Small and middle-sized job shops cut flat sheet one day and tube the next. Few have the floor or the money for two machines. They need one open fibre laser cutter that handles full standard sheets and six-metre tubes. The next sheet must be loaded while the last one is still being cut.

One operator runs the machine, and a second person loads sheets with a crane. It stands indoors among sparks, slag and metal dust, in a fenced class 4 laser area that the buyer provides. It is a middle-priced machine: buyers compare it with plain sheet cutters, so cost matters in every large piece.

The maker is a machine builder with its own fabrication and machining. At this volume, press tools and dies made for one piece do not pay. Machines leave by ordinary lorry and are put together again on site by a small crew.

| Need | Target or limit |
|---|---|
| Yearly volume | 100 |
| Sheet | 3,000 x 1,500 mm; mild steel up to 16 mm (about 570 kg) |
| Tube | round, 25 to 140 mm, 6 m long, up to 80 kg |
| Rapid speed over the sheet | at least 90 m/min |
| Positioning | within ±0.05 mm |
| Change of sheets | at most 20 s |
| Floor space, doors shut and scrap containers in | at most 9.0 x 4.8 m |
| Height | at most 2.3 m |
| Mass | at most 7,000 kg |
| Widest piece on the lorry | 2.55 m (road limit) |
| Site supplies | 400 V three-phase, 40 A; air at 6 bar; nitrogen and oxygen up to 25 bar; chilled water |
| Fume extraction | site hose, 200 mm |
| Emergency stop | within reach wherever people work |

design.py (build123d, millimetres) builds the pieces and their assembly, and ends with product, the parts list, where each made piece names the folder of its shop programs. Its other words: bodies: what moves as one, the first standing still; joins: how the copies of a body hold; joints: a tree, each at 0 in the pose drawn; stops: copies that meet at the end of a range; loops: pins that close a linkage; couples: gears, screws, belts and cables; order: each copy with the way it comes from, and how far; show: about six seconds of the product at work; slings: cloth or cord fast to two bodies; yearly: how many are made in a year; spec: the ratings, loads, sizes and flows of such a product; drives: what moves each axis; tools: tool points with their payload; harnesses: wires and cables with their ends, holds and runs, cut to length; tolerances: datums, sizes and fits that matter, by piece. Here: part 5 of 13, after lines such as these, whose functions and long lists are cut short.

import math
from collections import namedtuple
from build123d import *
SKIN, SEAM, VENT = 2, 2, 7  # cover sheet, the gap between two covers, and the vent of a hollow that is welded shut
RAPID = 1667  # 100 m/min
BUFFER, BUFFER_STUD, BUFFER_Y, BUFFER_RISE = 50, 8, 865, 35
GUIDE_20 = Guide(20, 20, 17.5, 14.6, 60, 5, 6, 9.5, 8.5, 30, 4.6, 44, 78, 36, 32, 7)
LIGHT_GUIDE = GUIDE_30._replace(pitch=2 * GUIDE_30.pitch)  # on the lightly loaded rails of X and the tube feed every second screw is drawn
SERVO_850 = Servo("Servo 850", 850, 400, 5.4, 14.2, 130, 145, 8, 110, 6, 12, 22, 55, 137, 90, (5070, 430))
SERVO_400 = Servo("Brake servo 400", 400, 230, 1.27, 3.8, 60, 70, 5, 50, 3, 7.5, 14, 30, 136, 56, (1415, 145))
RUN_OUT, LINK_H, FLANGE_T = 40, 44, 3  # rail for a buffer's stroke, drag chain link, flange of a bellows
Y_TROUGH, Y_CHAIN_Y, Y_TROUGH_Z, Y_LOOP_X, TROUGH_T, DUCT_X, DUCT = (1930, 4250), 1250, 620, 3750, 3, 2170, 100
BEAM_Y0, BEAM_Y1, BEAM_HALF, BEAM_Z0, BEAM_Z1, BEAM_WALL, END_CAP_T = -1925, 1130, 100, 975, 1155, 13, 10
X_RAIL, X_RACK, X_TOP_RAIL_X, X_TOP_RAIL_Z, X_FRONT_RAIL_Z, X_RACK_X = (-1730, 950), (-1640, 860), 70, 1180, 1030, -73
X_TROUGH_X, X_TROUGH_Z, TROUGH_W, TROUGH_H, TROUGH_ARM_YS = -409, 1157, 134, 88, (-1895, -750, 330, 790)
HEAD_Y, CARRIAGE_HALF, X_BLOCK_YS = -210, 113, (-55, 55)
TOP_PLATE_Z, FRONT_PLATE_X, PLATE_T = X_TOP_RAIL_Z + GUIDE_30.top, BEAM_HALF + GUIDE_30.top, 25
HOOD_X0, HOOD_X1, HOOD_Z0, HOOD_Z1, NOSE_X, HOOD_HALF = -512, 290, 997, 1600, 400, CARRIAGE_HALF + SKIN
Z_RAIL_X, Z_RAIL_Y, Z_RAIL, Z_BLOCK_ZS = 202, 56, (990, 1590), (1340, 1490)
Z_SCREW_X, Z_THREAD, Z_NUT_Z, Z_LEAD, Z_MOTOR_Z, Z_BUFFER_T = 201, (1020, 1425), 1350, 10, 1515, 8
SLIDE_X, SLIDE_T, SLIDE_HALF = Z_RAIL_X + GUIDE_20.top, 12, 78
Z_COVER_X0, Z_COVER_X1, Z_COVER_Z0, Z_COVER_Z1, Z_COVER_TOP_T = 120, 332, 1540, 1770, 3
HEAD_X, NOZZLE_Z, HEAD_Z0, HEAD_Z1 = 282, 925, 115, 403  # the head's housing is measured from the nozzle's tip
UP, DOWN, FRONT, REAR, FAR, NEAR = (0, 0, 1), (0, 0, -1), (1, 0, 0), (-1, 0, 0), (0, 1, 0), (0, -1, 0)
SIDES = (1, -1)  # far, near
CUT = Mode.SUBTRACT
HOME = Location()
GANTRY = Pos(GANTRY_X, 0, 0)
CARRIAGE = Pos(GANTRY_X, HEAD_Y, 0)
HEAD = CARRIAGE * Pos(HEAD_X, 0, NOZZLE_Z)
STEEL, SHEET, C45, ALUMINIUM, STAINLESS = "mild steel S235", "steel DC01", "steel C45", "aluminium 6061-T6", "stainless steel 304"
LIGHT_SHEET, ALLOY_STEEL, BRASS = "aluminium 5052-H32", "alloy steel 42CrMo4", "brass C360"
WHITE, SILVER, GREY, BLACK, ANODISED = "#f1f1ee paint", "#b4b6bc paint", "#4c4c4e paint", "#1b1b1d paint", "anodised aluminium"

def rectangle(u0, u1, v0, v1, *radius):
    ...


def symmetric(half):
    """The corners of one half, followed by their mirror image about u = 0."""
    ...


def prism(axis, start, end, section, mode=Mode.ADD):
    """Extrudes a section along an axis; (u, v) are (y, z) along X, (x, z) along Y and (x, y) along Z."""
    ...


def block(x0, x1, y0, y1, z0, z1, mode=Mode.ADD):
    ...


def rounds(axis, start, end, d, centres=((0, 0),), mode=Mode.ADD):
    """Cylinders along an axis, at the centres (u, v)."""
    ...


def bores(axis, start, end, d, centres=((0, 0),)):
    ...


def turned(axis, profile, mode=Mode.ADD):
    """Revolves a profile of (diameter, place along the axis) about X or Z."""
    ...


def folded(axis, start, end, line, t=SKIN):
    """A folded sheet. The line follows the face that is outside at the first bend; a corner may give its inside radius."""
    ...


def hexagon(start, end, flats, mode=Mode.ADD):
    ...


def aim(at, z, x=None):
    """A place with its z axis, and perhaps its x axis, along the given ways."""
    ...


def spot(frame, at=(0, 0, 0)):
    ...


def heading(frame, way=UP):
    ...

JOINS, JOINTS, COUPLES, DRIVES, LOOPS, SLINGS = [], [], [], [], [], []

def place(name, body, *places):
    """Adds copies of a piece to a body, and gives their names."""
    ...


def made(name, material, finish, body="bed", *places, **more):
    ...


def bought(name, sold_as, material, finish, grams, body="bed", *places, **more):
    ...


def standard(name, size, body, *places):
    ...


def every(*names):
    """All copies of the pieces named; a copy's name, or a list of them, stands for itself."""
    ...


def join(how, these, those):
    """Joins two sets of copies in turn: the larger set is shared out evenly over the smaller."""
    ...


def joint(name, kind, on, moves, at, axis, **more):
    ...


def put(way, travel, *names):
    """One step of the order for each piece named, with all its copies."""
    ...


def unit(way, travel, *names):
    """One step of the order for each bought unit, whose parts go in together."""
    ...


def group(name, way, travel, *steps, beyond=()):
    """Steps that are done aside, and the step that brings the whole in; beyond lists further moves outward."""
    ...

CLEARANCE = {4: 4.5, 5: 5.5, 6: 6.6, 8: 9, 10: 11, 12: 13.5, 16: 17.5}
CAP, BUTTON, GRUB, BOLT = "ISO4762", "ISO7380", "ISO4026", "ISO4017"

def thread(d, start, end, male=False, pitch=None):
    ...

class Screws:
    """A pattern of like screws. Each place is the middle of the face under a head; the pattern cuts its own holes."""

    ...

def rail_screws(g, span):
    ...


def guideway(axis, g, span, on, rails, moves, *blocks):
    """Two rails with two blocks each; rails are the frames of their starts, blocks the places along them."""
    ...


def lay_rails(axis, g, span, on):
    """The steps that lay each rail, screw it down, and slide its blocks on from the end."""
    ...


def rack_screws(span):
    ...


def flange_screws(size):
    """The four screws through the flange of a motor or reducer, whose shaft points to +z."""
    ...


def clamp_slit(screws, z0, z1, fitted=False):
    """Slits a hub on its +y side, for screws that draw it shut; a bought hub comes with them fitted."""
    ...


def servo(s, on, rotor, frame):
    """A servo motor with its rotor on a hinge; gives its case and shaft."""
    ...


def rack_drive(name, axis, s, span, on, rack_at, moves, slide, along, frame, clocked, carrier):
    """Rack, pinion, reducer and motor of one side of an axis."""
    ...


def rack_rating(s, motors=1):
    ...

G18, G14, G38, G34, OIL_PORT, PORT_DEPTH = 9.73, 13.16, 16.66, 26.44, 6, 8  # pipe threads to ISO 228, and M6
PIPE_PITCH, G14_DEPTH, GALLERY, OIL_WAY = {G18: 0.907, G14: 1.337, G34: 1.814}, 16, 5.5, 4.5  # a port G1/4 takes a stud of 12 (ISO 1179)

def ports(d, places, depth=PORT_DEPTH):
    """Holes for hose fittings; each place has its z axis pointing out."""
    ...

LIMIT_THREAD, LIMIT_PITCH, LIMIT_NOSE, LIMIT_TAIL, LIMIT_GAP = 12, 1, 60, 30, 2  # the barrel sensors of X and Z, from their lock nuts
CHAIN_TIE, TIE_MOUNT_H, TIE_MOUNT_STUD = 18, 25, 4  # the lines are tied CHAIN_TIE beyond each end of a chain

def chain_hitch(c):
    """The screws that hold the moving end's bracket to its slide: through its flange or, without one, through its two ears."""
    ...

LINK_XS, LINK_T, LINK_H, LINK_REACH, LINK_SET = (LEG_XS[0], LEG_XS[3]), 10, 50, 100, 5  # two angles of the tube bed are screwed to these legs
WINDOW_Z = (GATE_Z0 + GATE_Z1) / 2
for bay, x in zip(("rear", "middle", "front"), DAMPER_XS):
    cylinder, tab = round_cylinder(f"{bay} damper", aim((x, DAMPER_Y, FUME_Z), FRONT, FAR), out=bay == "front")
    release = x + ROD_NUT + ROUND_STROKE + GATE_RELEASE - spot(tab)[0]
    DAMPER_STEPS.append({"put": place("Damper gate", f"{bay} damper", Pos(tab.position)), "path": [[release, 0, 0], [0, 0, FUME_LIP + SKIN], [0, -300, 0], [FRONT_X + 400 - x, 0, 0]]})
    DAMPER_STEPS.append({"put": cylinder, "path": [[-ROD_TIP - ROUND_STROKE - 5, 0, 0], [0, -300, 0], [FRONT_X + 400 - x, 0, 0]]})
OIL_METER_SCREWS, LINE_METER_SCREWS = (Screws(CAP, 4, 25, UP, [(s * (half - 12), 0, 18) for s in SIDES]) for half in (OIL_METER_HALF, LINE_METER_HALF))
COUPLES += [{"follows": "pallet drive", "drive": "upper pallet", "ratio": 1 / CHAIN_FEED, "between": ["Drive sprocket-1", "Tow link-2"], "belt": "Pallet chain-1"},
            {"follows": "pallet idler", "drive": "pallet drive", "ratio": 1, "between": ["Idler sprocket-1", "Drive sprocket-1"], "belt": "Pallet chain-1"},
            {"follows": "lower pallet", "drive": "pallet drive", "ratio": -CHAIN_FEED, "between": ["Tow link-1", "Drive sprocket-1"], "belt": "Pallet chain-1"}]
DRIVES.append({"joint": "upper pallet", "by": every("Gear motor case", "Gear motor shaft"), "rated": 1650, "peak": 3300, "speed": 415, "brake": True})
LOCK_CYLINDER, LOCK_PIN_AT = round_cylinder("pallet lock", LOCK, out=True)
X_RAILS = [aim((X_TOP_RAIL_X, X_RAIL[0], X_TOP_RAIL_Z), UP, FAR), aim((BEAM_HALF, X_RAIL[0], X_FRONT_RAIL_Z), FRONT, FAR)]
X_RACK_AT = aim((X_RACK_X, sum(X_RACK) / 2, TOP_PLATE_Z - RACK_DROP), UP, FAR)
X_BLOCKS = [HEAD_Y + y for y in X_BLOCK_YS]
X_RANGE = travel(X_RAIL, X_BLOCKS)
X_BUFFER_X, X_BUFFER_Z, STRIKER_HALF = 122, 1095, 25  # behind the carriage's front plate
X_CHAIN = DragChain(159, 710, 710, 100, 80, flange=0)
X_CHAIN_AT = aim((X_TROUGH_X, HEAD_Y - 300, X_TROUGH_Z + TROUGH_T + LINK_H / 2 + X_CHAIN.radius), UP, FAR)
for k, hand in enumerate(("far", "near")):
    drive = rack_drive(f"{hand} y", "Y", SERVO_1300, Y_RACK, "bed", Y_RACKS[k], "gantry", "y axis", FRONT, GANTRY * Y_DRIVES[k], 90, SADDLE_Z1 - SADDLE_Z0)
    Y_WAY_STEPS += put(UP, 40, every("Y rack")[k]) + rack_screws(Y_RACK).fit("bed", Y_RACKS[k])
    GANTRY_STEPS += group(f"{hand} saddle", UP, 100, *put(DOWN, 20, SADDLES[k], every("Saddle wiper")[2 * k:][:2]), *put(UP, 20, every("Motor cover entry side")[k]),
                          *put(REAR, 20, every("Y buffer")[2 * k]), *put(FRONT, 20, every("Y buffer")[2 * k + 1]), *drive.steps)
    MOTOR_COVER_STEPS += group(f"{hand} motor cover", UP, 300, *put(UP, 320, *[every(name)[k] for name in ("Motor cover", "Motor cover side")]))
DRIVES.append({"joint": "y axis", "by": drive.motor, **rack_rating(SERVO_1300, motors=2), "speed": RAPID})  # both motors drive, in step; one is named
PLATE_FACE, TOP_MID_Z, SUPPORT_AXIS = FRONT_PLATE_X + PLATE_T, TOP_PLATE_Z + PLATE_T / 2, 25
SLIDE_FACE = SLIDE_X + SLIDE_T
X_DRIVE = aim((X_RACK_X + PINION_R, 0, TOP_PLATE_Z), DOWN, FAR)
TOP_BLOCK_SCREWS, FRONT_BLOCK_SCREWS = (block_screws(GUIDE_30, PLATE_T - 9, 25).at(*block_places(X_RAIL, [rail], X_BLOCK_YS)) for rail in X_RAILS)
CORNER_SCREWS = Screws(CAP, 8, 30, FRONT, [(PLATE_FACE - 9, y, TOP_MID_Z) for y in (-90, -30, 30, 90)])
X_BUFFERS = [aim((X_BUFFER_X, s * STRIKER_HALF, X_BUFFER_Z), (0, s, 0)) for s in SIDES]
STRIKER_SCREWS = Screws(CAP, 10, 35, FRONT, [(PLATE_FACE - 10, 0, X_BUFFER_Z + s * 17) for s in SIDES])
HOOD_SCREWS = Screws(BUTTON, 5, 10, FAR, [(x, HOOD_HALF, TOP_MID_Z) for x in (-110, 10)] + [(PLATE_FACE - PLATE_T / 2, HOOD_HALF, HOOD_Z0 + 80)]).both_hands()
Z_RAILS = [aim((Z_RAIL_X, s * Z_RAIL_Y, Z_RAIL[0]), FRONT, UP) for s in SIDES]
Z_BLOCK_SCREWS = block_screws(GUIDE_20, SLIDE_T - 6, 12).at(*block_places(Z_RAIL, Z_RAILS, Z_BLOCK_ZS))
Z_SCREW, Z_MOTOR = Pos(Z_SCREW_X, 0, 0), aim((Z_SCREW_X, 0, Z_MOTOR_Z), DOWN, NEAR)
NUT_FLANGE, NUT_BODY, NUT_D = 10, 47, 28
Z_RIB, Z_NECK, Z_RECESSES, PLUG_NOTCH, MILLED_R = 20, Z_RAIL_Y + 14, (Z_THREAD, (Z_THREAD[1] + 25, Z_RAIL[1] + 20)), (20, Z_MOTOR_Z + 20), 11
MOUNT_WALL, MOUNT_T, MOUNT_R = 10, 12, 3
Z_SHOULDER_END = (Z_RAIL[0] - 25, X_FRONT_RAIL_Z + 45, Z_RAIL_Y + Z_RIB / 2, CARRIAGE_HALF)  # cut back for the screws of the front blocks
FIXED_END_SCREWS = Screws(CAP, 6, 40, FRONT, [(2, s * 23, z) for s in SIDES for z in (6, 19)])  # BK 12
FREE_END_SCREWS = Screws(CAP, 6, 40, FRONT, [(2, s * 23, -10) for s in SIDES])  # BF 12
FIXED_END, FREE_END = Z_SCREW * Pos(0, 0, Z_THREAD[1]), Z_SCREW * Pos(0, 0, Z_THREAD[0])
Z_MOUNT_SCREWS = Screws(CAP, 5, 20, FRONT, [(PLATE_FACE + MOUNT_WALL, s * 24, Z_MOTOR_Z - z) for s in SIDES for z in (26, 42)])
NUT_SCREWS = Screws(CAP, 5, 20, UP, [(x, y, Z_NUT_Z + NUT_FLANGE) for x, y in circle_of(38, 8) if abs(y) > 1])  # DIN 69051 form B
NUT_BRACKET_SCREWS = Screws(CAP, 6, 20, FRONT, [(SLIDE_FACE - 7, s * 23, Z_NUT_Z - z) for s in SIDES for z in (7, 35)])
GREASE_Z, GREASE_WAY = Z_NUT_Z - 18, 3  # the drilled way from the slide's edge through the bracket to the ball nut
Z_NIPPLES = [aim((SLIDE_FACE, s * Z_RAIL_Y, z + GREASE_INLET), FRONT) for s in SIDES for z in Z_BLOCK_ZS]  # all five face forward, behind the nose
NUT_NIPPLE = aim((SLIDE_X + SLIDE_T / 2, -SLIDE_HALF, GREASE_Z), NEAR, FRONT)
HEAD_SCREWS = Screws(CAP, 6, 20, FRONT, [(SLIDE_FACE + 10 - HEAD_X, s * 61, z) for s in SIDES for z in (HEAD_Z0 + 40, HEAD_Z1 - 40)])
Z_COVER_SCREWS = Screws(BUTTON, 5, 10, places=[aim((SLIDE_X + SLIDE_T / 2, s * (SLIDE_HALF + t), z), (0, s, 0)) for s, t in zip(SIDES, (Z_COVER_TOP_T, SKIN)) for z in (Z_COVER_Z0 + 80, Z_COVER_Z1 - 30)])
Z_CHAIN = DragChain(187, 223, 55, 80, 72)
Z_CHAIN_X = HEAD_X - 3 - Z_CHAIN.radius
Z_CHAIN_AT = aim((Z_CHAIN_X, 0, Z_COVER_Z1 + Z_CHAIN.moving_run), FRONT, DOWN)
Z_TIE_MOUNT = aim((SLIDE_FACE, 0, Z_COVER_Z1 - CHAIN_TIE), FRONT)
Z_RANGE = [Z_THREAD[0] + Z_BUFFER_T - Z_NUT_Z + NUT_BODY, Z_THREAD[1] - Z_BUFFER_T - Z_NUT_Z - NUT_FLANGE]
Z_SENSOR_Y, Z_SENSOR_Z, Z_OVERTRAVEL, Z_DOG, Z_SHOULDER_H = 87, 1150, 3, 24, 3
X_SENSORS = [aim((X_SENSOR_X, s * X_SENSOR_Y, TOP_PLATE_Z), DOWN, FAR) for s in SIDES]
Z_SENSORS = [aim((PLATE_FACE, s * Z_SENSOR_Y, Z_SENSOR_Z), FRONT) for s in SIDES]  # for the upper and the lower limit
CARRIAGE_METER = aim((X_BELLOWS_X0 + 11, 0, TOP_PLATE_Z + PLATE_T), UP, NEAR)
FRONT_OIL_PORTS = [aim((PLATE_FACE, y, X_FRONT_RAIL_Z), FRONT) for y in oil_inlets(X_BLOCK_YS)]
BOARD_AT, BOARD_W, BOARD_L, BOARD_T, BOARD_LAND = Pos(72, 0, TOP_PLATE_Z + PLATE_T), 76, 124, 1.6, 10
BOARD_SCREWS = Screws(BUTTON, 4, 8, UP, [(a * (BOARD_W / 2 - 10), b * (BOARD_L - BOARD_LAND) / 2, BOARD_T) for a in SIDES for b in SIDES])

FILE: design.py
def make_carriage_front_plate():
    foot, shoulder, channel, seat = Z_RAIL[0] - 5, TOP_PLATE_Z + PLATE_T, Z_RAIL_Y - Z_RIB / 2, Z_SCREW_X - SUPPORT_AXIS
    with BuildPart() as plate:
        prism("X", FRONT_PLATE_X, PLATE_FACE, symmetric([(CARRIAGE_HALF, foot), (CARRIAGE_HALF, shoulder), (Z_NECK, shoulder, MILLED_R), (Z_NECK, Z_RAIL[1]),
                                                         (PLUG_NOTCH[0], Z_RAIL[1]), (*PLUG_NOTCH, MILLED_R)]))
        for s in SIDES:
            block(PLATE_FACE, Z_RAIL_X, s * channel, s * (channel + Z_RIB), foot, Z_RAIL[1])
        block(PLATE_FACE, Z_RAIL_X + Z_SHOULDER_H, channel + Z_RIB, Z_NECK, foot, Z_RAIL[1])  # datum edge
        prism("X", PLATE_FACE, SLIDE_X, rectangle(*Z_SHOULDER_END[2:], *Z_SHOULDER_END[:2], MILLED_R), CUT)
        block(PLATE_FACE, seat, -channel, channel, foot, Z_RAIL[1] - 100)  # what the two recesses leave of it seats the screw's bearings
        for z0, z1 in Z_RECESSES:
            prism("X", PLATE_FACE, seat, rectangle(-channel, channel, z0, z1, MILLED_R), CUT)
        FRONT_BLOCK_SCREWS.clear(sunk=15)
        CORNER_SCREWS.clear(sunk=9)
        STRIKER_SCREWS.clear(sunk=10)
        for screws in (rail_screws(GUIDE_20, Z_RAIL).at(*Z_RAILS), FIXED_END_SCREWS.at(FIXED_END), FREE_END_SCREWS.at(FREE_END), Z_MOUNT_SCREWS, HOOD_SCREWS):
            screws.tap()
        ports(LIMIT_THREAD, Z_SENSORS, PLATE_T)
        ports(OIL_PORT, FRONT_OIL_PORTS, PLATE_T)
    return plate.part


def make_x_striker():
    with BuildPart() as striker:
        block(BEAM_HALF, FRONT_PLATE_X, -STRIKER_HALF, STRIKER_HALF, X_BUFFER_Z - 30, X_BUFFER_Z + 30)
        ports(BUFFER_STUD, X_BUFFERS, 16)
        STRIKER_SCREWS.tap()
    return striker.part


def make_z_ball_screw():
    low, high = Z_THREAD
    with BuildPart() as screw:
        turned("Z", [(0, low - 11), (10, low - 11), (10, low + 0.1), (16, low + 0.1), (16, high), (12, high), (12, high + 36), (10, high + 36), (10, high + 51), (0, high + 51)])
    return screw.part


def make_z_ball_nut():
    with BuildPart() as nut:
        turned("Z", [(16.1, Z_NUT_Z - NUT_BODY), (NUT_D, Z_NUT_Z - NUT_BODY), (NUT_D, Z_NUT_Z), (48, Z_NUT_Z), (48, Z_NUT_Z + NUT_FLANGE), (16.1, Z_NUT_Z + NUT_FLANGE)])
        block(-20, 20, -30, 30, *Z_THREAD, Mode.INTERSECT)
        NUT_SCREWS.clear()
        bores("X", 0, NUT_D, GREASE_WAY, [(0, GREASE_Z)])
    return nut.part


def make_screw_support(start, end, bore, screws):
    with BuildPart() as support:
        block(-SUPPORT_AXIS, 7.5, -30, 30, start, end)
        block(-SUPPORT_AXIS, 18, -17, 17, start, end)
        bores("Z", start, end, bore + 0.04)
        screws.clear(sunk=6)
    return support.part


def make_fixed_screw_bearing():
    return make_screw_support(0, 25, 12, FIXED_END_SCREWS)


def make_free_screw_bearing():
    return make_screw_support(-20, 0, 10, FREE_END_SCREWS)


COUPLING_SCREWS = Screws(CAP, 4, 10, FRONT, [(3.5, 11, z) for z in (6.5, 33.5)])


def make_z_coupling():
    with BuildPart() as coupling:
        turned("Z", [(10, 0), (32, 0), (32, 13), (28, 13), (28, 27), (32, 27), (32, 40), (SERVO_400.shaft, 40), (SERVO_400.shaft, 20), (10, 20)])
        clamp_slit(COUPLING_SCREWS, 0, 40, fitted=True)
    return coupling.part


def make_z_motor_mount():
    x, z = PLATE_FACE, Z_MOTOR_Z
    with BuildPart() as mount:  # takes a servo flange 60
        prism("Y", -33, 33, [(x, z - 50), (x + MOUNT_WALL, z - 50), (x + MOUNT_WALL, z - MOUNT_T, MOUNT_R), (SLIDE_X - 1, z - MOUNT_T), (SLIDE_X - 1, z), (x, z)])
        bores("Z", z - 4, z, SERVO_400.spigot, [(Z_SCREW_X, 0)])
        bores("Z", z - MOUNT_T, z, 35, [(Z_SCREW_X, 0)])
        flange_screws(SERVO_400).at(Z_MOTOR).tap()
        Z_MOUNT_SCREWS.clear()
    return mount.part


def make_nut_bracket():
    with BuildPart() as bracket:
        block(-22, SLIDE_X - Z_SCREW_X, -32, 32, Z_NUT_Z - 45, Z_NUT_Z)
        bores("Z", Z_NUT_Z - 45, Z_NUT_Z, NUT_D)
        NUT_SCREWS.tap()
        bores("X", 0, SLIDE_X - Z_SCREW_X, GREASE_WAY, [(0, GREASE_Z)])
        NUT_BRACKET_SCREWS.at(Z_SCREW.inverse()).tap()
    return bracket.part


def slide_edge(s):
    """One side of the Z slide, with the dog for a limit sensor: the far one for the upper limit."""
    root, tip, dog = s * SLIDE_HALF, s * (Z_SENSOR_Y + 9), Z_SENSOR_Z - Z_RANGE[s > 0] + s * Z_OVERTRAVEL - Z_DOG * (s > 0)
    return [(root, NOZZLE_Z + HEAD_Z0 + 20), (root, dog, 6), (tip, dog), (tip, dog + Z_DOG), (root, dog + Z_DOG, 6), (root, Z_COVER_Z1 - 2 * Z_COVER_TOP_T)][::s]


def make_z_slide():
    with BuildPart() as slide:
        prism("X", SLIDE_X, SLIDE_FACE, slide_edge(1) + slide_edge(-1))
        ports(TIE_MOUNT_STUD, [Z_TIE_MOUNT], SLIDE_T)
        ports(OIL_PORT, [*Z_NIPPLES, NUT_NIPPLE], SLIDE_T)
        ports(GREASE_WAY, [NUT_NIPPLE], SLIDE_HALF + GREASE_WAY)
        bores("X", SLIDE_X, SLIDE_X + SLIDE_T / 2 + GREASE_WAY / 2, GREASE_WAY + 0.5, [(0, GREASE_Z)])
        Z_BLOCK_SCREWS.clear(sunk=6)
        NUT_BRACKET_SCREWS.clear(sunk=7)
        HEAD_SCREWS.at(Pos(HEAD_X, 0, NOZZLE_Z)).tap()
        Z_COVER_SCREWS.tap()
    return slide.part


def make_grease_nipple(angled=False):
    """DIN 71412: form A, or form C with its head along x."""
    head = [(0, 0), (4.5, 0), (4.5, 3), (6.5, 4.5), (6.5, 5.5), (4, 7.5), (0, 7.5)]
    with BuildPart() as nipple:
        rounds("Z", -5.5, 0, OIL_PORT)
        with BuildPart(mode=Mode.PRIVATE) as tip:
            turned("Z", head)
        if angled:
            block(-4.5, 4.5, -4.5, 4.5, 0, 12)
        else:
            hexagon(0, 3, 7)
        add((aim((4.5, 0, 8), FRONT) if angled else Pos(0, 0, 3)) * tip.part)
    return nipple.part


def make_z_cover():
    half = SLIDE_HALF + SKIN
    with BuildPart() as cover:
        folded("Z", Z_COVER_Z0, Z_COVER_Z1 - Z_COVER_TOP_T, [(Z_COVER_X1, half), (Z_COVER_X1, -half), (Z_COVER_X0, -half)])
        Z_COVER_SCREWS.clear()
    return cover.part


def cable_port(x, z):
    prism("Z", z - 2 * SKIN, z, rectangle(x - 18, x + 18, -32, 32, 8), CUT)


def make_z_cover_top():
    """The top and the far side."""
    half = SLIDE_HALF + Z_COVER_TOP_T
    with BuildPart() as top:
        folded("X", SLIDE_X, Z_COVER_X1 - SKIN, [(half, Z_COVER_Z0), (half, Z_COVER_Z1), (-SLIDE_HALF - SKIN, Z_COVER_Z1)], Z_COVER_TOP_T)
        block(Z_COVER_X0, SLIDE_X, SLIDE_HALF, half, Z_COVER_Z0, Z_COVER_Z1 - 2 * Z_COVER_TOP_T)
        cable_port(Z_CHAIN_X + Z_CHAIN.radius, Z_COVER_Z1)
        chain_hitch(Z_CHAIN).at(Z_CHAIN_AT).tap()
        Z_COVER_SCREWS.clear()
    return top.part


guideway("X", LIGHT_GUIDE, X_RAIL, "gantry", [GANTRY * rail for rail in X_RAILS], "carriage", X_BLOCKS)
guideway("Z", GUIDE_20, Z_RAIL, "carriage", [CARRIAGE * rail for rail in Z_RAILS], "head", Z_BLOCK_ZS, (HOME, HOME))  # ports upward, clear of the cutting head
joint("x axis", "slide", "gantry", "carriage", spot(CARRIAGE, (X_TOP_RAIL_X, 0, X_TOP_RAIL_Z)), FAR, range=X_RANGE)
joint("z axis", "slide", "carriage", "head", spot(CARRIAGE, (Z_SCREW_X, 0, Z_NUT_Z)), UP, range=Z_RANGE)
X_GEARING = rack_drive("x", "X", SERVO_850, X_RACK, "gantry", GANTRY * X_RACK_AT, "carriage", "x axis", FAR, CARRIAGE * X_DRIVE, 180, PLATE_T)
Z_SERVO = servo(SERVO_400, "carriage", "z motor", CARRIAGE * Z_MOTOR)
BALL_SCREW = f"ball screw 16 x {Z_LEAD} with flanged nut, wipers and grease hole, ends machined for BK 12 and BF 12"
bought("Z ball screw", BALL_SCREW, "bearing steel", "ground steel", 680, "z motor", CARRIAGE * Z_SCREW, threads=[thread(12, (0, 0, Z_THREAD[1] + 36), (0, 0, Z_THREAD[1] + 22), True, 1)])
bought("Z ball nut", BALL_SCREW, "bearing steel", "ground steel", 240, "head", CARRIAGE * Z_SCREW)
bought("Fixed screw bearing", "support unit BK 12, two angular contact bearings", "steel", "blackened steel", 390, "carriage", CARRIAGE * FIXED_END)
bought("Free screw bearing", "support unit BF 12, one ball bearing", "steel", "blackened steel", 300, "carriage", CARRIAGE * FREE_END)
bought("Screw lock nut", "bearing lock nut M12 x 1", "steel", "blackened steel", 16, "z motor", CARRIAGE * FIXED_END * Pos(0, 0, 25), threads=[thread(12, (0, 0, 0), (0, 0, 8), pitch=1)])
bought("Z buffer", "polyurethane buffer ring 17 x 28 x 8", "rubber PU", "#e6c928 plastic", 4, "carriage", CARRIAGE * FIXED_END * Pos(0, 0, -Z_BUFFER_T), CARRIAGE * FREE_END)
bought("Z coupling", "bellows coupling 32 x 40, bores 10 and 14, with two clamp hubs and their screws", "aluminium", ANODISED, 65, "z motor", CARRIAGE * FIXED_END * Pos(0, 0, 37))
for name in ("Carriage top plate", "Carriage front plate", "Z motor mount"):
    made(name, ALUMINIUM, ANODISED, "carriage", CARRIAGE)
made("X striker", ALUMINIUM, ANODISED, "carriage", CARRIAGE)
made("Nut bracket", ALUMINIUM, ANODISED, "head", CARRIAGE * Z_SCREW)
made("Z slide", ALUMINIUM, ANODISED, "head", CARRIAGE)
for name in ("Z cover", "Z cover top"):
    made(name, LIGHT_SHEET, WHITE, "head", CARRIAGE)
made("Carriage board", "FR4", "green plastic", "carriage", CARRIAGE * BOARD_AT)
bought("Limit sensor", "inductive sensor M12 x 90 with lock nut, range 4 on all metals, PNP, 24 V, plug M8", "brass, nickel plated", "nickel", 45, "carriage",
       *[CARRIAGE * sensor for sensor in X_SENSORS + Z_SENSORS], threads=[thread(LIMIT_THREAD, (0, 0, 0), (0, 0, 8 - LIMIT_TAIL), True, LIMIT_PITCH)])
for name, form, places in (("Grease nipple", "A", Z_NIPPLES), ("Angled grease nipple", "C", [NUT_NIPPLE])):
    bought(name, f"grease nipple DIN 71412 {form}, M6", "steel", "zinc steel", 3, "head", *[CARRIAGE * at for at in places], threads=[thread(OIL_PORT, (0, 0, 0), (0, 0, -5.5), male=True)])
HEAD_MOUNT, = place("Tie mount", "head", CARRIAGE * Z_TIE_MOUNT)
X_METER, = place("Oil meter", "carriage", CARRIAGE * CARRIAGE_METER)
join("clamp", "Z coupling", ["Z ball screw-1", Z_SERVO[1]])
join("glue", "Z buffer", every("Fixed screw bearing", "Free screw bearing"))
join("weld", "Z cover top", "Z cover")
COUPLES.append({"follows": "z motor", "drive": "z axis", "ratio": 360 / Z_LEAD, "between": every("Z ball screw", "Z ball nut"), "unit": True})
Z_THRUST = 0.9 * 2000 * math.pi / Z_LEAD  # newtons for each newton metre
DRIVES += [{"joint": "x axis", "by": X_GEARING.motor, **rack_rating(SERVO_850), "speed": RAPID},
           {"joint": "z axis", "by": Z_SERVO, "rated": round(SERVO_400.torque * Z_THRUST), "peak": round(SERVO_400.peak * Z_THRUST), "speed": 500, "brake": True}]

CARRIAGE_STEPS = (
    lay_rails("X", LIGHT_GUIDE, X_RAIL, "gantry") + put(UP, 40, "X rack") + rack_screws(X_RACK).fit("gantry", GANTRY * X_RACK_AT)
    + group("x drive", UP, 100, *put(UP, 0, "Carriage top plate"), *put(DOWN, 35, every("Limit sensor")[:2]), *X_GEARING.steps) + TOP_BLOCK_SCREWS.fit("carriage", CARRIAGE)
    + put(UP, 20, "Carriage board", X_METER) + BOARD_SCREWS.fit("carriage", CARRIAGE * BOARD_AT) + OIL_METER_SCREWS.fit("carriage", CARRIAGE * CARRIAGE_METER)
    + group("front plate", FRONT, 100, *put(FRONT, 35, "Carriage front plate", every("Limit sensor")[2:]), *put(REAR, 20, "X striker"), *STRIKER_SCREWS.fit("carriage", CARRIAGE),
            *[step for at in X_BUFFERS for step in put(heading(at), 15, place("Buffer", "carriage", CARRIAGE * at))])
    + FRONT_BLOCK_SCREWS.fit("carriage", CARRIAGE) + CORNER_SCREWS.fit("carriage", CARRIAGE) + lay_rails("Z", GUIDE_20, Z_RAIL, "carriage")
    + group("z screw", FRONT, 80, *unit(UP, 0, "Z ball screw", "Z ball nut"), *put(DOWN, 360, "Nut bracket"), *NUT_SCREWS.fit("head", CARRIAGE * Z_SCREW),
            *put(UP, 70, "Z buffer-1", "Fixed screw bearing", "Screw lock nut", "Z coupling"), *put(DOWN, 30, "Z buffer-2", "Free screw bearing"))
    + FIXED_END_SCREWS.fit("carriage", CARRIAGE * FIXED_END) + FREE_END_SCREWS.fit("carriage", CARRIAGE * FREE_END)
    + put(UP, 170, "Z motor mount") + Z_MOUNT_SCREWS.fit("carriage", CARRIAGE) + put(UP, 140, Z_SERVO) + flange_screws(SERVO_400).fit("carriage", CARRIAGE * Z_MOTOR)
    + put(FRONT, 40, "Z slide") + Z_BLOCK_SCREWS.fit("head", CARRIAGE) + NUT_BRACKET_SCREWS.fit("head", CARRIAGE)
    + put(FRONT, 10, HEAD_MOUNT, "Grease nipple") + put(NEAR, 10, "Angled grease nipple"))


# ---------------------------------------------------------------- Cutting head
# From the fibre's end the beam passes the collimator (f 100), the focusing lens (f 200) and the protective window.
# The collimator slides 3 each way, which moves the focus from 10 above the nozzle's tip to 13 below it. The gas comes in under the window.
# The optics' chamber is shut by two windows and the gaskets of cap and drawer. The collimator's barrel is coated with PTFE and slides in a hard-anodised bore,
# outside the beam's way: a collar stands on its top, and its skirt hangs in the gutter of the dust trap, which takes what wears off.

Fine = namedtuple("Fine", "d pitch start end")
NOZZLE_THREAD, RING_THREAD, CONE_THREAD = Fine(11, 0.75, 11.5, 15), Fine(32, 1, 22, 30), Fine(36, 1.5, HEAD_Z0 + 2.5, HEAD_Z0 + 12)
CAP_Z = HEAD_Z1 + 12
SOCKET_THREAD, ACTUATOR_THREAD, LENS_THREAD = Fine(36, 1, CAP_Z, HEAD_Z1 + 2), Fine(12, 1, CAP_Z, CAP_Z - 8), Fine(32, 0.75, 7, 12)
HEAD_BACK, HEAD_HALF, HEAD_FLANGE, HEAD_CHAMFER, CAP_HALF = SLIDE_FACE - HEAD_X, 50, 70, 10, 30
NOZZLE_SEAT, NOZZLE_D, ORIFICE, NOZZLE_BORE, CERAMIC_STEP = 10, 28, 1.5, 6, 16
CONE_D, CONE_RIM, CONE_BORES, CONE_STEP, CONTACT_D, CONTACT_Y, CONTACT_Z = 72, HEAD_Z0 - 20, (12, 18), 60, 3, 12, HEAD_Z0 - 10
TIP_SEAL, CONE_SEAL, SQUEEZED = (16, 1), (36, 2), 0.8  # O-rings, and the share of their cord that is left
WINDOW_SEAL_BORE, WINDOW_SEAL_D, WINDOW_SEAL_T, WINDOW_SEAL_SEAT = 24, 32.2, 3.3, 32.1  # as squeezed from 3.55
GAS_BORE, GAS_Z, APERTURE, OPTIC_BORE, LENS_D, LENS_EDGE, WINDOW_D, WINDOW_T = 22, 141, 26, 40, 30, 4, 27.9, 5.5
DRAWER_X, DRAWER_HALF, DRAWER_Z0, DRAWER_Z1, DRAWER_R, DRAWER_FACE = -22, 28, 150, 168, 8.5, HEAD_HALF + 6
WINDOW_Z = DRAWER_Z0 + WINDOW_SEAL_T
CELL_Z, CELL_FLOOR, CELL_D, CELL_WAIST, LENS_POCKET, CENTRING_Z = 191, 6, 38, 36, 14, 202
COLLIMATOR_Z, FOCUS_TRAVEL, FOCUS_PIN, FOCUS_PIN_Z, ACTUATOR_X = 363, 3, 8, 386, 37
FIBRE_END, BARREL_TOP, COOLING_Z = COLLIMATOR_Z + 96, HEAD_Z1 - FOCUS_TRAVEL, 178  # the collimator's focus lies 96 from its flat face
BARREL_BORE, BARREL_PLAY, BARREL_SKIRT, SKIRT_BORE, BARREL_COLLAR = 44, 0.1, 10, 34, 5  # the two coats take 0.06 of the play
TRAP_Z, TRAP_FLOOR, TRAP_H, TRAP_NECK = 329, 3, 17, 31
TRAP_THREAD, UPPER_WINDOW_D, UPPER_WINDOW_T, UPPER_WINDOW_Z = Fine(42, 1, TRAP_Z - 2, TRAP_Z - 8), 21.5, 2, HEAD_Z1 + 5
GASKET_T, GASKET_W, CAP_GASKET = 1, 3, rectangle(-27, HEAD_HALF - 2, -27, 27, 25)  # each lies in a recess, so that the metal faces meet
FIBRE_PLUG_L, LUG, LUG_SPAN, LUG_Z = 140, 4, 24, 14  # the plug locks by a bayonet
PIN_SLOT, PIN_SLOT_Z = rectangle(10, ACTUATOR_X + 8, -FOCUS_PIN / 2 - 0.1, FOCUS_PIN / 2 + 0.1, 3), FOCUS_PIN_Z - FOCUS_PIN / 2 - FOCUS_TRAVEL
CELL_WAIST_Z = [CENTRING_Z - CELL_Z - CELL_FLOOR + z for z in (-3, 4)]
LENS_SEATS = [Pos(0, 0, CELL_Z + CELL_FLOOR), aim((0, 0, COLLIMATOR_Z), DOWN)]
HEAD_GAS_PORT, HEAD_WATER_PORTS = aim((5, -39, HEAD_Z1), UP), [aim((-18, s * 39, HEAD_Z1), UP) for s in SIDES]
HEAD_PLUGS = [aim((spot(HEAD_GAS_PORT)[0], -HEAD_HALF, GAS_Z), NEAR), aim((spot(HEAD_WATER_PORTS[0])[0], HEAD_HALF, COOLING_Z), FAR)]
PLUG_WATER_PORTS = [aim((0, 30, 100), UP), aim((0, 30, 76), DOWN)]
CAP_SCREWS = Screws(CAP, 4, 25, UP, [(x, s * 23, CAP_Z) for x in (-30, 42) for s in SIDES])
DRAWER_SCREWS = Screws(CAP, 4, 16, FRONT, [(DRAWER_FACE, s * (DRAWER_HALF + 6), (DRAWER_Z0 + DRAWER_Z1) / 2) for s in SIDES])
CENTRING_SCREWS = Screws(GRUB, 6, 20, places=[Rot(0, 0, s * 45) * aim((CELL_WAIST / 2 + 20, 0, CENTRING_Z), FRONT) for s in SIDES])
PLUNGER, CONE_SOCKET = aim((-CELL_WAIST / 2, 0, CENTRING_Z), REAR), aim((0, CONE_D / 2, CONTACT_Z), FAR)
AMPLIFIER, AMPLIFIER_SCREWS = aim((5, HEAD_HALF, 260), FAR, UP), Screws(CAP, 4, 25, UP, [(s * 25, 0, 18) for s in SIDES])
AMPLIFIER_SOCKETS = [aim((s * 43, 0, 9), (s, 0, 0)) for s in SIDES]  # to the controller, from the cone


def fine_thread(size, male=False):
    return thread(size.d, (0, 0, size.start), (0, 0, size.end), male, size.pitch)


def seal_recess(seal):
    """The diameter and depth of the recess for an O-ring on a face."""
    return seal[0] + 2.25 * seal[1], SQUEEZED * seal[1]


def drawer_section(play=0):
    return rectangle(play - DRAWER_HALF, DRAWER_HALF - play, DRAWER_Z0 + play, DRAWER_Z1 - play, DRAWER_R - min(play, 0))


def make_head_housing():
    recess, depth = seal_recess(CONE_SEAL)
    side = [(HEAD_FLANGE, HEAD_BACK), (HEAD_FLANGE, HEAD_BACK + 10), (HEAD_HALF, HEAD_BACK + 10, 3), (HEAD_HALF, HEAD_HALF - HEAD_CHAMFER), (HEAD_HALF - HEAD_CHAMFER, HEAD_HALF)]
    with BuildPart() as housing:
        prism("Z", HEAD_Z0, HEAD_Z1, [(x, y, *r) for y, x, *r in symmetric(side)])
        for d, start, end in ((recess, HEAD_Z0, HEAD_Z0 + depth), (CONE_THREAD.d, HEAD_Z0, CONE_THREAD.end + 5), (GAS_BORE, HEAD_Z0, DRAWER_Z0),
                              (APERTURE, DRAWER_Z1, CELL_Z), (OPTIC_BORE, CELL_Z, TRAP_Z), (TRAP_THREAD.d, TRAP_THREAD.end - 4, TRAP_Z), (BARREL_BORE, TRAP_Z, HEAD_Z1)):
            bores("Z", start, end, d)
        prism("X", DRAWER_X - 2, HEAD_HALF, drawer_section(), CUT)
        prism("Z", PIN_SLOT_Z, HEAD_Z1, PIN_SLOT, CUT)  # its floor is the lower stop
        prism("Z", HEAD_Z1 - SQUEEZED * GASKET_T, HEAD_Z1, CAP_GASKET, CUT)
        prism("X", HEAD_HALF - SQUEEZED * GASKET_T, HEAD_HALF, drawer_section(-GASKET_W), CUT)
        for port, z in zip((HEAD_GAS_PORT, *HEAD_WATER_PORTS), (GAS_Z, COOLING_Z, COOLING_Z)):
            ports(G18, [port])
            ports(GALLERY, [port], HEAD_Z1 - z + 8)
        for plug, length in zip(HEAD_PLUGS, (HEAD_HALF, 2 * HEAD_HALF - 4)):
            ports(G18, [plug], 8)
            ports(GALLERY, [plug], length)
        CENTRING_SCREWS.tap()
        CENTRING_SCREWS.drill(CLEARANCE[6], 30, 0)
        bores("X", HEAD_BACK, 0, 6, [(0, CENTRING_Z)])
        for screws in (CAP_SCREWS, DRAWER_SCREWS, AMPLIFIER_SCREWS.at(AMPLIFIER)):
            screws.tap()
        HEAD_SCREWS.clear()
    return housing.part


def make_head_cap():
    with BuildPart() as cap:
        block(HEAD_BACK, HEAD_HALF, -CAP_HALF, CAP_HALF, HEAD_Z1, CAP_Z)
        bores("Z", HEAD_Z1, CAP_Z, SOCKET_THREAD.d)
        bores("Z", HEAD_Z1, CAP_Z, ACTUATOR_THREAD.d, [(ACTUATOR_X, 0)])
        CAP_SCREWS.clear()
    return cap.part


def make_cap_gasket():
    z = HEAD_Z1 - SQUEEZED * GASKET_T
    with BuildPart() as gasket:
        prism("Z", z, z + GASKET_T, CAP_GASKET)
        bores("Z", z, z + GASKET_T, BARREL_BORE + 2)
        prism("Z", z, z + GASKET_T, rectangle(0, ACTUATOR_X + 8, -8, 8, 7), CUT)
    return gasket.part


def make_drawer_gasket():
    x = HEAD_HALF - SQUEEZED * GASKET_T
    with BuildPart() as gasket:
        prism("X", x, x + GASKET_T, drawer_section(0.5 - GASKET_W))
        prism("X", x, x + GASKET_T, drawer_section(), CUT)
    return gasket.part


def make_dust_trap():
    d, pitch, start, end = TRAP_THREAD
    bore, rim, floor, top = APERTURE + 1, BARREL_BORE - 0.3, TRAP_Z + TRAP_FLOOR, TRAP_Z + TRAP_H
    with BuildPart() as trap:
        turned("Z", [(bore, end), (d, end), (d, start), (d - 1.5 * pitch, start), (d - 1.5 * pitch, TRAP_Z), (rim, TRAP_Z), (rim, floor), (TRAP_NECK, floor), (TRAP_NECK, top), (bore, top)])
        block(-d, d, -1, 1, top - 1, top, CUT)  # for the key
    return trap.part


def make_sensor_cone():
    ring, top, (recess, depth) = RING_THREAD, CONE_THREAD, seal_recess(TIP_SEAL)
    with BuildPart() as cone:
        turned("Z", [(0, ring.start), (ring.d, ring.start), (ring.d, ring.end), (ring.d - 1.5, ring.end), (ring.d - 1.5, ring.end + 2), (ring.d + 6, ring.end + 2), (CONE_D - 6, CONE_RIM),
                     (CONE_D, CONE_RIM), (CONE_D, HEAD_Z0), (top.d - 2, HEAD_Z0), (top.d - 2, top.start), (top.d, top.start), (top.d, top.end), (0, top.end)])
        for d, start, end in ((recess, ring.start, ring.start + depth), (CONE_BORES[0], ring.start, CONE_STEP), (CONE_BORES[1], CONE_STEP, top.end)):
            bores("Z", start, end, d)
        bores("Z", ring.start, CONTACT_Z + 3, CONTACT_D, [(0, CONTACT_Y)])
        ports(6, [CONE_SOCKET], 12)
        ports(CONTACT_D - 0.5, [CONE_SOCKET], CONE_D / 2 - CONTACT_Y)
    return cone.part


def make_sensor_contact():
    with BuildPart() as contact:  # leads from the pin of the ceramic ring to the socket
        rounds("Z", RING_THREAD.start, CONTACT_Z + 3, CONTACT_D - 0.04, [(0, CONTACT_Y)])
    return contact.part


def make_sensor_socket():
    with BuildPart() as socket:
        rounds("Z", CONTACT_Y + (CONTACT_D - CONE_D) / 2, 0, CONTACT_D - 1)
        rounds("Z", -8, 16, 6)
        hexagon(0, 8, 9)
    return socket.part


def make_ceramic_ring():
    with BuildPart() as ring:
        turned("Z", [(NOZZLE_THREAD.d, NOZZLE_SEAT), (24.5, NOZZLE_SEAT), (24.5, CERAMIC_STEP), (28, CERAMIC_STEP), (28, RING_THREAD.start), (NOZZLE_THREAD.d, RING_THREAD.start)])
    return ring.part


def make_ceramic_lock_ring():
    d, pitch, start, top = RING_THREAD
    with BuildPart() as ring:  # knurled
        turned("Z", [(25, 13), (34, 13), (38, 17), (38, top), (d, top), (d, start - 2), (d - pitch, start - 2), (d - pitch, CERAMIC_STEP), (25, CERAMIC_STEP)])
    return ring.part


def make_nozzle():
    d, _, start, top = NOZZLE_THREAD
    throat = 2 + (NOZZLE_BORE - ORIFICE) / 2 * math.tan(math.radians(31))
    with BuildPart() as nozzle:  # single nozzle 28, M11
        turned("Z", [(ORIFICE, 0), (5, 0), (NOZZLE_D, 7), (NOZZLE_D, NOZZLE_SEAT), (d - 1, NOZZLE_SEAT), (d - 1, start), (d, start), (d, top), (NOZZLE_BORE, top), (NOZZLE_BORE, throat), (ORIFICE, 2)])
    return nozzle.part


def make_window_drawer():
    """The seal ring is pressed in under the window and keeps it in; the gas presses the window against the shoulder above."""
    with BuildPart() as drawer:
        prism("X", DRAWER_X, HEAD_HALF, drawer_section(0.1))
        prism("X", HEAD_HALF, DRAWER_FACE, rectangle(HEAD_CHAMFER - HEAD_HALF, HEAD_HALF - HEAD_CHAMFER, DRAWER_Z0 - GASKET_W - 1, DRAWER_Z1 + GASKET_W + 1, 3))
        bores("Z", DRAWER_Z0, DRAWER_Z1, GAS_BORE)
        bores("Z", DRAWER_Z0, WINDOW_Z + WINDOW_T, WINDOW_D + 0.1)
        bores("Z", DRAWER_Z0, WINDOW_Z, WINDOW_SEAL_SEAT)
        DRAWER_SCREWS.drill(CLEARANCE[4], 0, HEAD_HALF - DRAWER_FACE)
    return drawer.part

def make_window_seal():
    bore, d, t = WINDOW_SEAL_BORE, WINDOW_SEAL_D, WINDOW_SEAL_T
    with BuildPart() as seal:  # the ramps of its lower lip ride over the slot's mouth and the gas bore
        turned("Z", [(bore, 0.5), (bore + 2, 0), (d - 4, 0), (d, 0.7), (d, t - 0.4), (d - 0.6, t), (bore, t)])
    return seal.part


def make_protective_window(d=WINDOW_D, t=WINDOW_T):
    with BuildPart() as window:
        rounds("Z", 0, t, d)
    return window.part


def make_lens(focal_length):
    """Plano-convex, with a flat rim; fused silica bends the beam with an index of 1.45."""
    radius = 0.45 * focal_length
    sag = radius - math.sqrt(radius ** 2 - (APERTURE / 2) ** 2)
    with BuildPart() as lens:
        with BuildSketch(Plane.XZ):
            with BuildLine():
                Polyline((0, LENS_EDGE + sag), (0, 0), (LENS_D / 2, 0), (LENS_D / 2, LENS_EDGE), (APERTURE / 2, LENS_EDGE))
                TangentArc((0, LENS_EDGE + sag), (APERTURE / 2, LENS_EDGE), tangent=(1, 0))
            make_face()
        revolve(axis=Axis.Z)
    return lens.part


def lens_pocket(floor):
    """The bore of a lens holder, from its mouth down; the lens lies on z = 0."""
    d, pitch, start, _ = LENS_THREAD
    return [(d, LENS_POCKET), (d, start - pitch), (d - pitch, start - pitch), (d - pitch, LENS_EDGE), (LENS_D + 0.1, LENS_EDGE), (LENS_D + 0.1, 0), (APERTURE, 0), (APERTURE, -floor)]


def make_lens_ring():
    d, _, start, top = LENS_THREAD
    with BuildPart() as ring:
        turned("Z", [(APERTURE + 0.5, LENS_EDGE), (LENS_D - 0.5, LENS_EDGE), (LENS_D - 0.5, start), (d, start), (d, top), (APERTURE + 0.5, top)])
        block(-d, d, -1, 1, top - 1, top, CUT)  # for the key
    return ring.part


def make_focus_cell():
    low, high = CELL_WAIST_Z
    with BuildPart() as cell:  # two screws and a plunger in its groove centre the beam in the nozzle
        turned("Z", lens_pocket(CELL_FLOOR) + [(CELL_D, -CELL_FLOOR), (CELL_D, low), (CELL_WAIST, low), (CELL_WAIST, high), (CELL_D, high), (CELL_D, LENS_POCKET)])
    return cell.part


def make_collimator_barrel():
    floor, d, hem = BARREL_TOP - COLLIMATOR_Z, BARREL_BORE - BARREL_PLAY, LENS_POCKET + BARREL_SKIRT
    collar, ledge = BARREL_BORE - BARREL_COLLAR, BARREL_COLLAR - floor
    with BuildPart() as barrel:
        turned("Z", lens_pocket(floor) + [(collar, -floor), (collar, ledge), (d - 1, ledge), (d, ledge + 1), (d, hem - 1), (d - 1, hem), (SKIRT_BORE, hem), (SKIRT_BORE, LENS_POCKET)])
        bores("X", 0, d, FOCUS_PIN, [(0, COLLIMATOR_Z - FOCUS_PIN_Z)])
    return barrel.part


def make_focus_pin():
    with BuildPart() as pin:
        turned("X", [(0, APERTURE / 2), (FOCUS_PIN - 0.5, APERTURE / 2), (FOCUS_PIN + 0.03, APERTURE / 2 + 1), (FOCUS_PIN + 0.03, ACTUATOR_X + 5), (0, ACTUATOR_X + 5)])
        bores("Z", -FOCUS_PIN, FOCUS_PIN, 4, [(ACTUATOR_X, 0)])
    return pin.part


def make_focus_actuator_case():
    with BuildPart() as case:
        prism("Z", CAP_Z, CAP_Z + 40, rectangle(-10, 10, -10, 10, 2))
        rounds("Z", ACTUATOR_THREAD.end, CAP_Z, ACTUATOR_THREAD.d)
        rounds("Z", CAP_Z + 40, CAP_Z + 48, 8)
        bores("Z", ACTUATOR_THREAD.end, CAP_Z + 30, 4.1)
    return case.part


def make_focus_actuator_rod():
    with BuildPart() as rod:
        rounds("Z", FOCUS_PIN_Z - 3, CAP_Z + 25, 4)
    return rod.part


def make_spring_plunger():
    with BuildPart() as plunger:
        turned("Z", [(0, 0), (3.5, 0, 1), (3.5, 3), (6, 3), (6, 17), (0, 17)])
        hexagon(14, 17, 3, CUT)
    return plunger.part


def make_height_amplifier():
    with BuildPart() as amplifier:
        prism("Z", 0, 18, rectangle(-35, 35, -18, 18, 3))
        rounds("X", 35, 43, 8, [(0, 9)])
        rounds("X", -43, -35, 6, [(0, 9)])
        AMPLIFIER_SCREWS.clear()
    return amplifier.part


def make_fibre_socket():
    d, _, seat, end = SOCKET_THREAD
    with BuildPart() as socket:  # QBH
        turned("Z", [(18, end), (d, end), (d, seat), (52, seat), (52, seat + 25), (44, seat + 25), (44, seat + 45), (50, seat + 45), (50, seat + 70), (20, seat + 70), (20, FIBRE_END), (18, FIBRE_END)])
        bores("Z", UPPER_WINDOW_Z, UPPER_WINDOW_Z + UPPER_WINDOW_T, UPPER_WINDOW_D + 0.1)
        bores("Z", FIBRE_END + LUG_Z, FIBRE_END + LUG_Z + LUG, LUG_SPAN + 1)
        block(-LUG / 2 - 0.1, LUG / 2 + 0.1, -LUG_SPAN / 2 - 0.5, LUG_SPAN / 2 + 0.5, FIBRE_END + LUG_Z, seat + 70, CUT)
    return socket.part


def make_fibre_plug():
    with BuildPart() as plug:  # QBH, from the fibre's end
        turned("Z", [(0, 0), (20, 0), (20, 28), (30, 28), (30, 100), (16, 106), (10, FIBRE_PLUG_L), (0, FIBRE_PLUG_L)])
        block(-LUG_SPAN / 2, LUG_SPAN / 2, -LUG / 2, LUG / 2, LUG_Z, LUG_Z + LUG)
        block(-7, 7, 0, 36, *[spot(port)[2] for port in PLUG_WATER_PORTS])  # leads the water to its jacket
        ports(OIL_PORT, PLUG_WATER_PORTS)
    return plug.part


BLACK_ANODISED, ACTUATOR = "black anodised aluminium", "captive stepper linear actuator 20, stroke 9, 45 N, 24 V 0.5 A, plug M8"
FIBRE_SOCKET = f"QBH fibre receptacle with bayonet lock and sealed protective window {UPPER_WINDOW_D} x {UPPER_WINDOW_T}"
made("Head housing", ALUMINIUM, BLACK_ANODISED, "head", HEAD, threads=[fine_thread(CONE_THREAD), fine_thread(TRAP_THREAD)])
made("Dust trap", ALUMINIUM, BLACK_ANODISED, "head", HEAD, threads=[fine_thread(TRAP_THREAD, True)])
for name in ("Cap gasket", "Drawer gasket"):
    made(name, "rubber EPDM", "black rubber", "head", HEAD)
for name in ("Head cap", "Window drawer"):
    made(name, ALUMINIUM, BLACK_ANODISED, "head", HEAD)
made("Sensor cone", STAINLESS, "stainless steel", "head", HEAD, threads=[fine_thread(CONE_THREAD, True), fine_thread(RING_THREAD, True)])
made("Ceramic lock ring", STAINLESS, "stainless steel", "head", HEAD, threads=[fine_thread(RING_THREAD)])
made("Nozzle", "copper", "copper", "head", HEAD, threads=[fine_thread(NOZZLE_THREAD, True)])
made("Focus cell", ALUMINIUM, BLACK_ANODISED, "head", HEAD * LENS_SEATS[0], threads=[fine_thread(LENS_THREAD)])
made("Collimator barrel", ALUMINIUM, "dark grey paint", "focus", HEAD * LENS_SEATS[1], threads=[fine_thread(LENS_THREAD)])
made("Focus pin", STAINLESS, "stainless steel", "focus", HEAD * Pos(0, 0, FOCUS_PIN_Z))
for name, focal_length, body, seat in zip(("Focusing lens", "Collimating lens"), (200, 100), ("head", "focus"), LENS_SEATS):
    bought(name, f"fused silica lens {LENS_D}, f {focal_length}, coated for 1070 nm", "quartz glass", "clear", 7, body, HEAD * seat)
    made("Lens ring", BRASS, "brass", body, HEAD * seat, threads=[fine_thread(LENS_THREAD, True)])
bought("Protective window", f"fused silica window {WINDOW_D} x {WINDOW_T}, coated for 1070 nm", "quartz glass", "clear", 7, "head", HEAD * Pos(0, 0, WINDOW_Z))
bought("Upper window", FIBRE_SOCKET, "quartz glass", "clear", 2, "head", HEAD * Pos(0, 0, UPPER_WINDOW_Z))
for name, (bore, cord), z in (("Tip seal", TIP_SEAL, RING_THREAD.start), ("Cone seal", CONE_SEAL, HEAD_Z0)):
    standard(name, f"ORING {bore}x{cord}", "head", HEAD * Pos(0, 0, z + SQUEEZED * cord / 2))
bought("Window seal", f"spring-loaded PTFE window seal ring {WINDOW_SEAL_D} x {WINDOW_SEAL_BORE} x 3.55, 30 bar", "PTFE", "white plastic", 2, "head", HEAD * Pos(0, 0, DRAWER_Z0))
bought("Ceramic ring", "ceramic nozzle holder 28, M11, with contact pin", "alumina ceramic", "white plastic", 19, "head", HEAD, threads=[fine_thread(NOZZLE_THREAD)])
bought("Sensor contact", "spring contact probe 3 x 86 in an insulating sleeve", "brass and PTFE", "brass", 3, "head", HEAD)
bought("Sensor socket", "SMA socket with stud M6 and long insulated pin", "brass", "brass", 7, "head", HEAD * CONE_SOCKET, threads=[thread(6, (0, 0, 0), (0, 0, -8), male=True)])
bought("Height amplifier", "preamplifier for a capacitive height sensor, 24 V 1 W, SMA and M8", "aluminium and electronics", ANODISED, 90, "head", HEAD * AMPLIFIER)
bought("Spring plunger", "spring plunger M6 x 14, 20 N", "stainless steel", "stainless steel", 2, "head", HEAD * PLUNGER, threads=[thread(6, (0, 0, 17), (0, 0, 3), male=True)])
bought("Fibre socket", FIBRE_SOCKET, "stainless steel", "stainless steel", 800, "head", HEAD, threads=[fine_thread(SOCKET_THREAD, True)])
bought("Fibre plug", "water-cooled QBH connector of the source's delivery fibre", "stainless steel", "stainless steel", 400, "head", HEAD * Pos(0, 0, FIBRE_END))
FOCUS_ACTUATOR = (bought("Focus actuator case", ACTUATOR, "aluminium and steel", "grey steel", 60, "head", HEAD * Pos(ACTUATOR_X, 0, 0), threads=[fine_thread(ACTUATOR_THREAD, True)])
                  + bought("Focus actuator rod", ACTUATOR, "stainless steel", "stainless steel", 5, "focus", HEAD * Pos(ACTUATOR_X, 0, 0),
                           threads=[thread(4, (0, 0, FOCUS_PIN_Z + 6), (0, 0, FOCUS_PIN_Z - 3), male=True)]))
join("press", "Window seal", "Window drawer")
join("press", "Focus pin", "Collimator barrel")
join("glue", "Sensor contact", "Sensor cone")
joint("focus", "slide", "head", "focus", spot(HEAD * LENS_SEATS[1]), UP, range=[-FOCUS_TRAVEL, FOCUS_TRAVEL])
DRIVES.append({"joint": "focus", "by": FOCUS_ACTUATOR, "rated": 30, "peak": 45, "speed": 25})

HEAD_STEPS = (
    group("cutting head", FRONT, 40, *put(UP, 0, "Head housing"),
          *[step for plug in HEAD_PLUGS for step in put(heading(plug), 10, place("Port plug", "head", HEAD * plug))],
          *group("focus cell", UP, 230, *put(UP, 20, "Focus cell", "Focusing lens", "Lens ring-1")), *put(REAR, 25, "Spring plunger"), *CENTRING_SCREWS.fit("head", HEAD), *put(UP, 90, "Dust trap"),
          *group("collimator", UP, 70, *put(DOWN, 20, "Collimator barrel", "Collimating lens", "Lens ring-2"), *put(FRONT, 15, "Focus pin")),
          *put(UP, 40, "Cap gasket", "Head cap"), *CAP_SCREWS.fit("head", HEAD), *put(UP, 40, FOCUS_ACTUATOR), *unit(UP, 40, "Fibre socket", "Upper window"), *put(FRONT, 10, "Drawer gasket"),
          *group("window drawer", FRONT, 80, *put(DOWN, 15, "Window drawer", "Protective window", "Window seal")), *DRAWER_SCREWS.fit("head", HEAD),
          *put(DOWN, 100, "Cone seal", "Sensor cone", "Sensor contact", "Tip seal", "Ceramic ring", "Ceramic lock ring", "Nozzle"),
          *put(FAR, 30, "Sensor socket", "Height amplifier"), *AMPLIFIER_SCREWS.fit("head", HEAD * AMPLIFIER))
    + HEAD_SCREWS.fit("head", HEAD) + [{**put(UP, 40, "Fibre plug")[0], "turn": {"at": spot(HEAD), "axis": list(UP), "angle": 90}}])


# ---------------------------------------------------------------- Hood and gas valves

NOSE_HALF = HOOD_HALF + SKIN
NOSE_LINE = [(x, y) for y, x in symmetric([(NOSE_HALF, HOOD_X1 - 20), (NOSE_HALF, NOSE_X - 35), (78, NOSE_X)])]
NOSE_SCREWS = Screws(BUTTON, 4, 6, FAR, [(HOOD_X1 - 10, NOSE_HALF, z) for z in (HOOD_Z0 + 80, HOOD_Z1 - 80)]).both_hands()
PANE_HALF, PANE_Z0, PANE_Z1, PANE_T = 62, 1085, 1560, 3
OUTRIGGER_Z, OUTRIGGER_W = spot(X_CHAIN_AT)[2] + X_CHAIN.radius + LINK_H / 2 + TROUGH_T, 140
OUTRIGGER_TIE_Y, HOOD_ENTRY, HOOD_ENTRY_AT = spot(X_CHAIN_AT)[1] + X_CHAIN.moving_run - HEAD_Y + CHAIN_TIE, 44, (X_TROUGH_X + 140, 1480)
HOOD_LANE = 25  # the lines to the head come in so far above the entry's middle, the motors' cables so far below
HATCH_X0, HATCH_X1, HATCH_Z0, HATCH_Z1 = -200, 110, 1290, 1570  # in the far side, for the valves, the board, the oil meter and the X motor
HATCH_HOOK, HATCH_SCREW = 8, Screws(BUTTON, 4, 6, FAR, [(HATCH_X1 + 10, HOOD_HALF + SKIN, (HATCH_Z0 + HATCH_Z1) / 2)])
Z_BRACKET_X, Z_BRACKET_T = Z_CHAIN_X - Z_CHAIN.radius - LINK_H / 2, 4
MANIFOLD_X, MANIFOLD_HALF, MANIFOLD_H, VALVE_PITCH, VALVE_NOSE, VALVE_THREAD = 25, 78, 45, 32, 6.5, Fine(16, 1, 0, -10)
MANIFOLD, MANIFOLD_PLUG = CARRIAGE * Pos(MANIFOLD_X, 0, HOOD_Z1 - SKIN), aim((0, MANIFOLD_HALF, -17), FAR)
MANIFOLD_SCREWS = Screws(BUTTON, 5, 10, UP, [(0, s * (MANIFOLD_HALF - 8), SKIN) for s in SIDES])
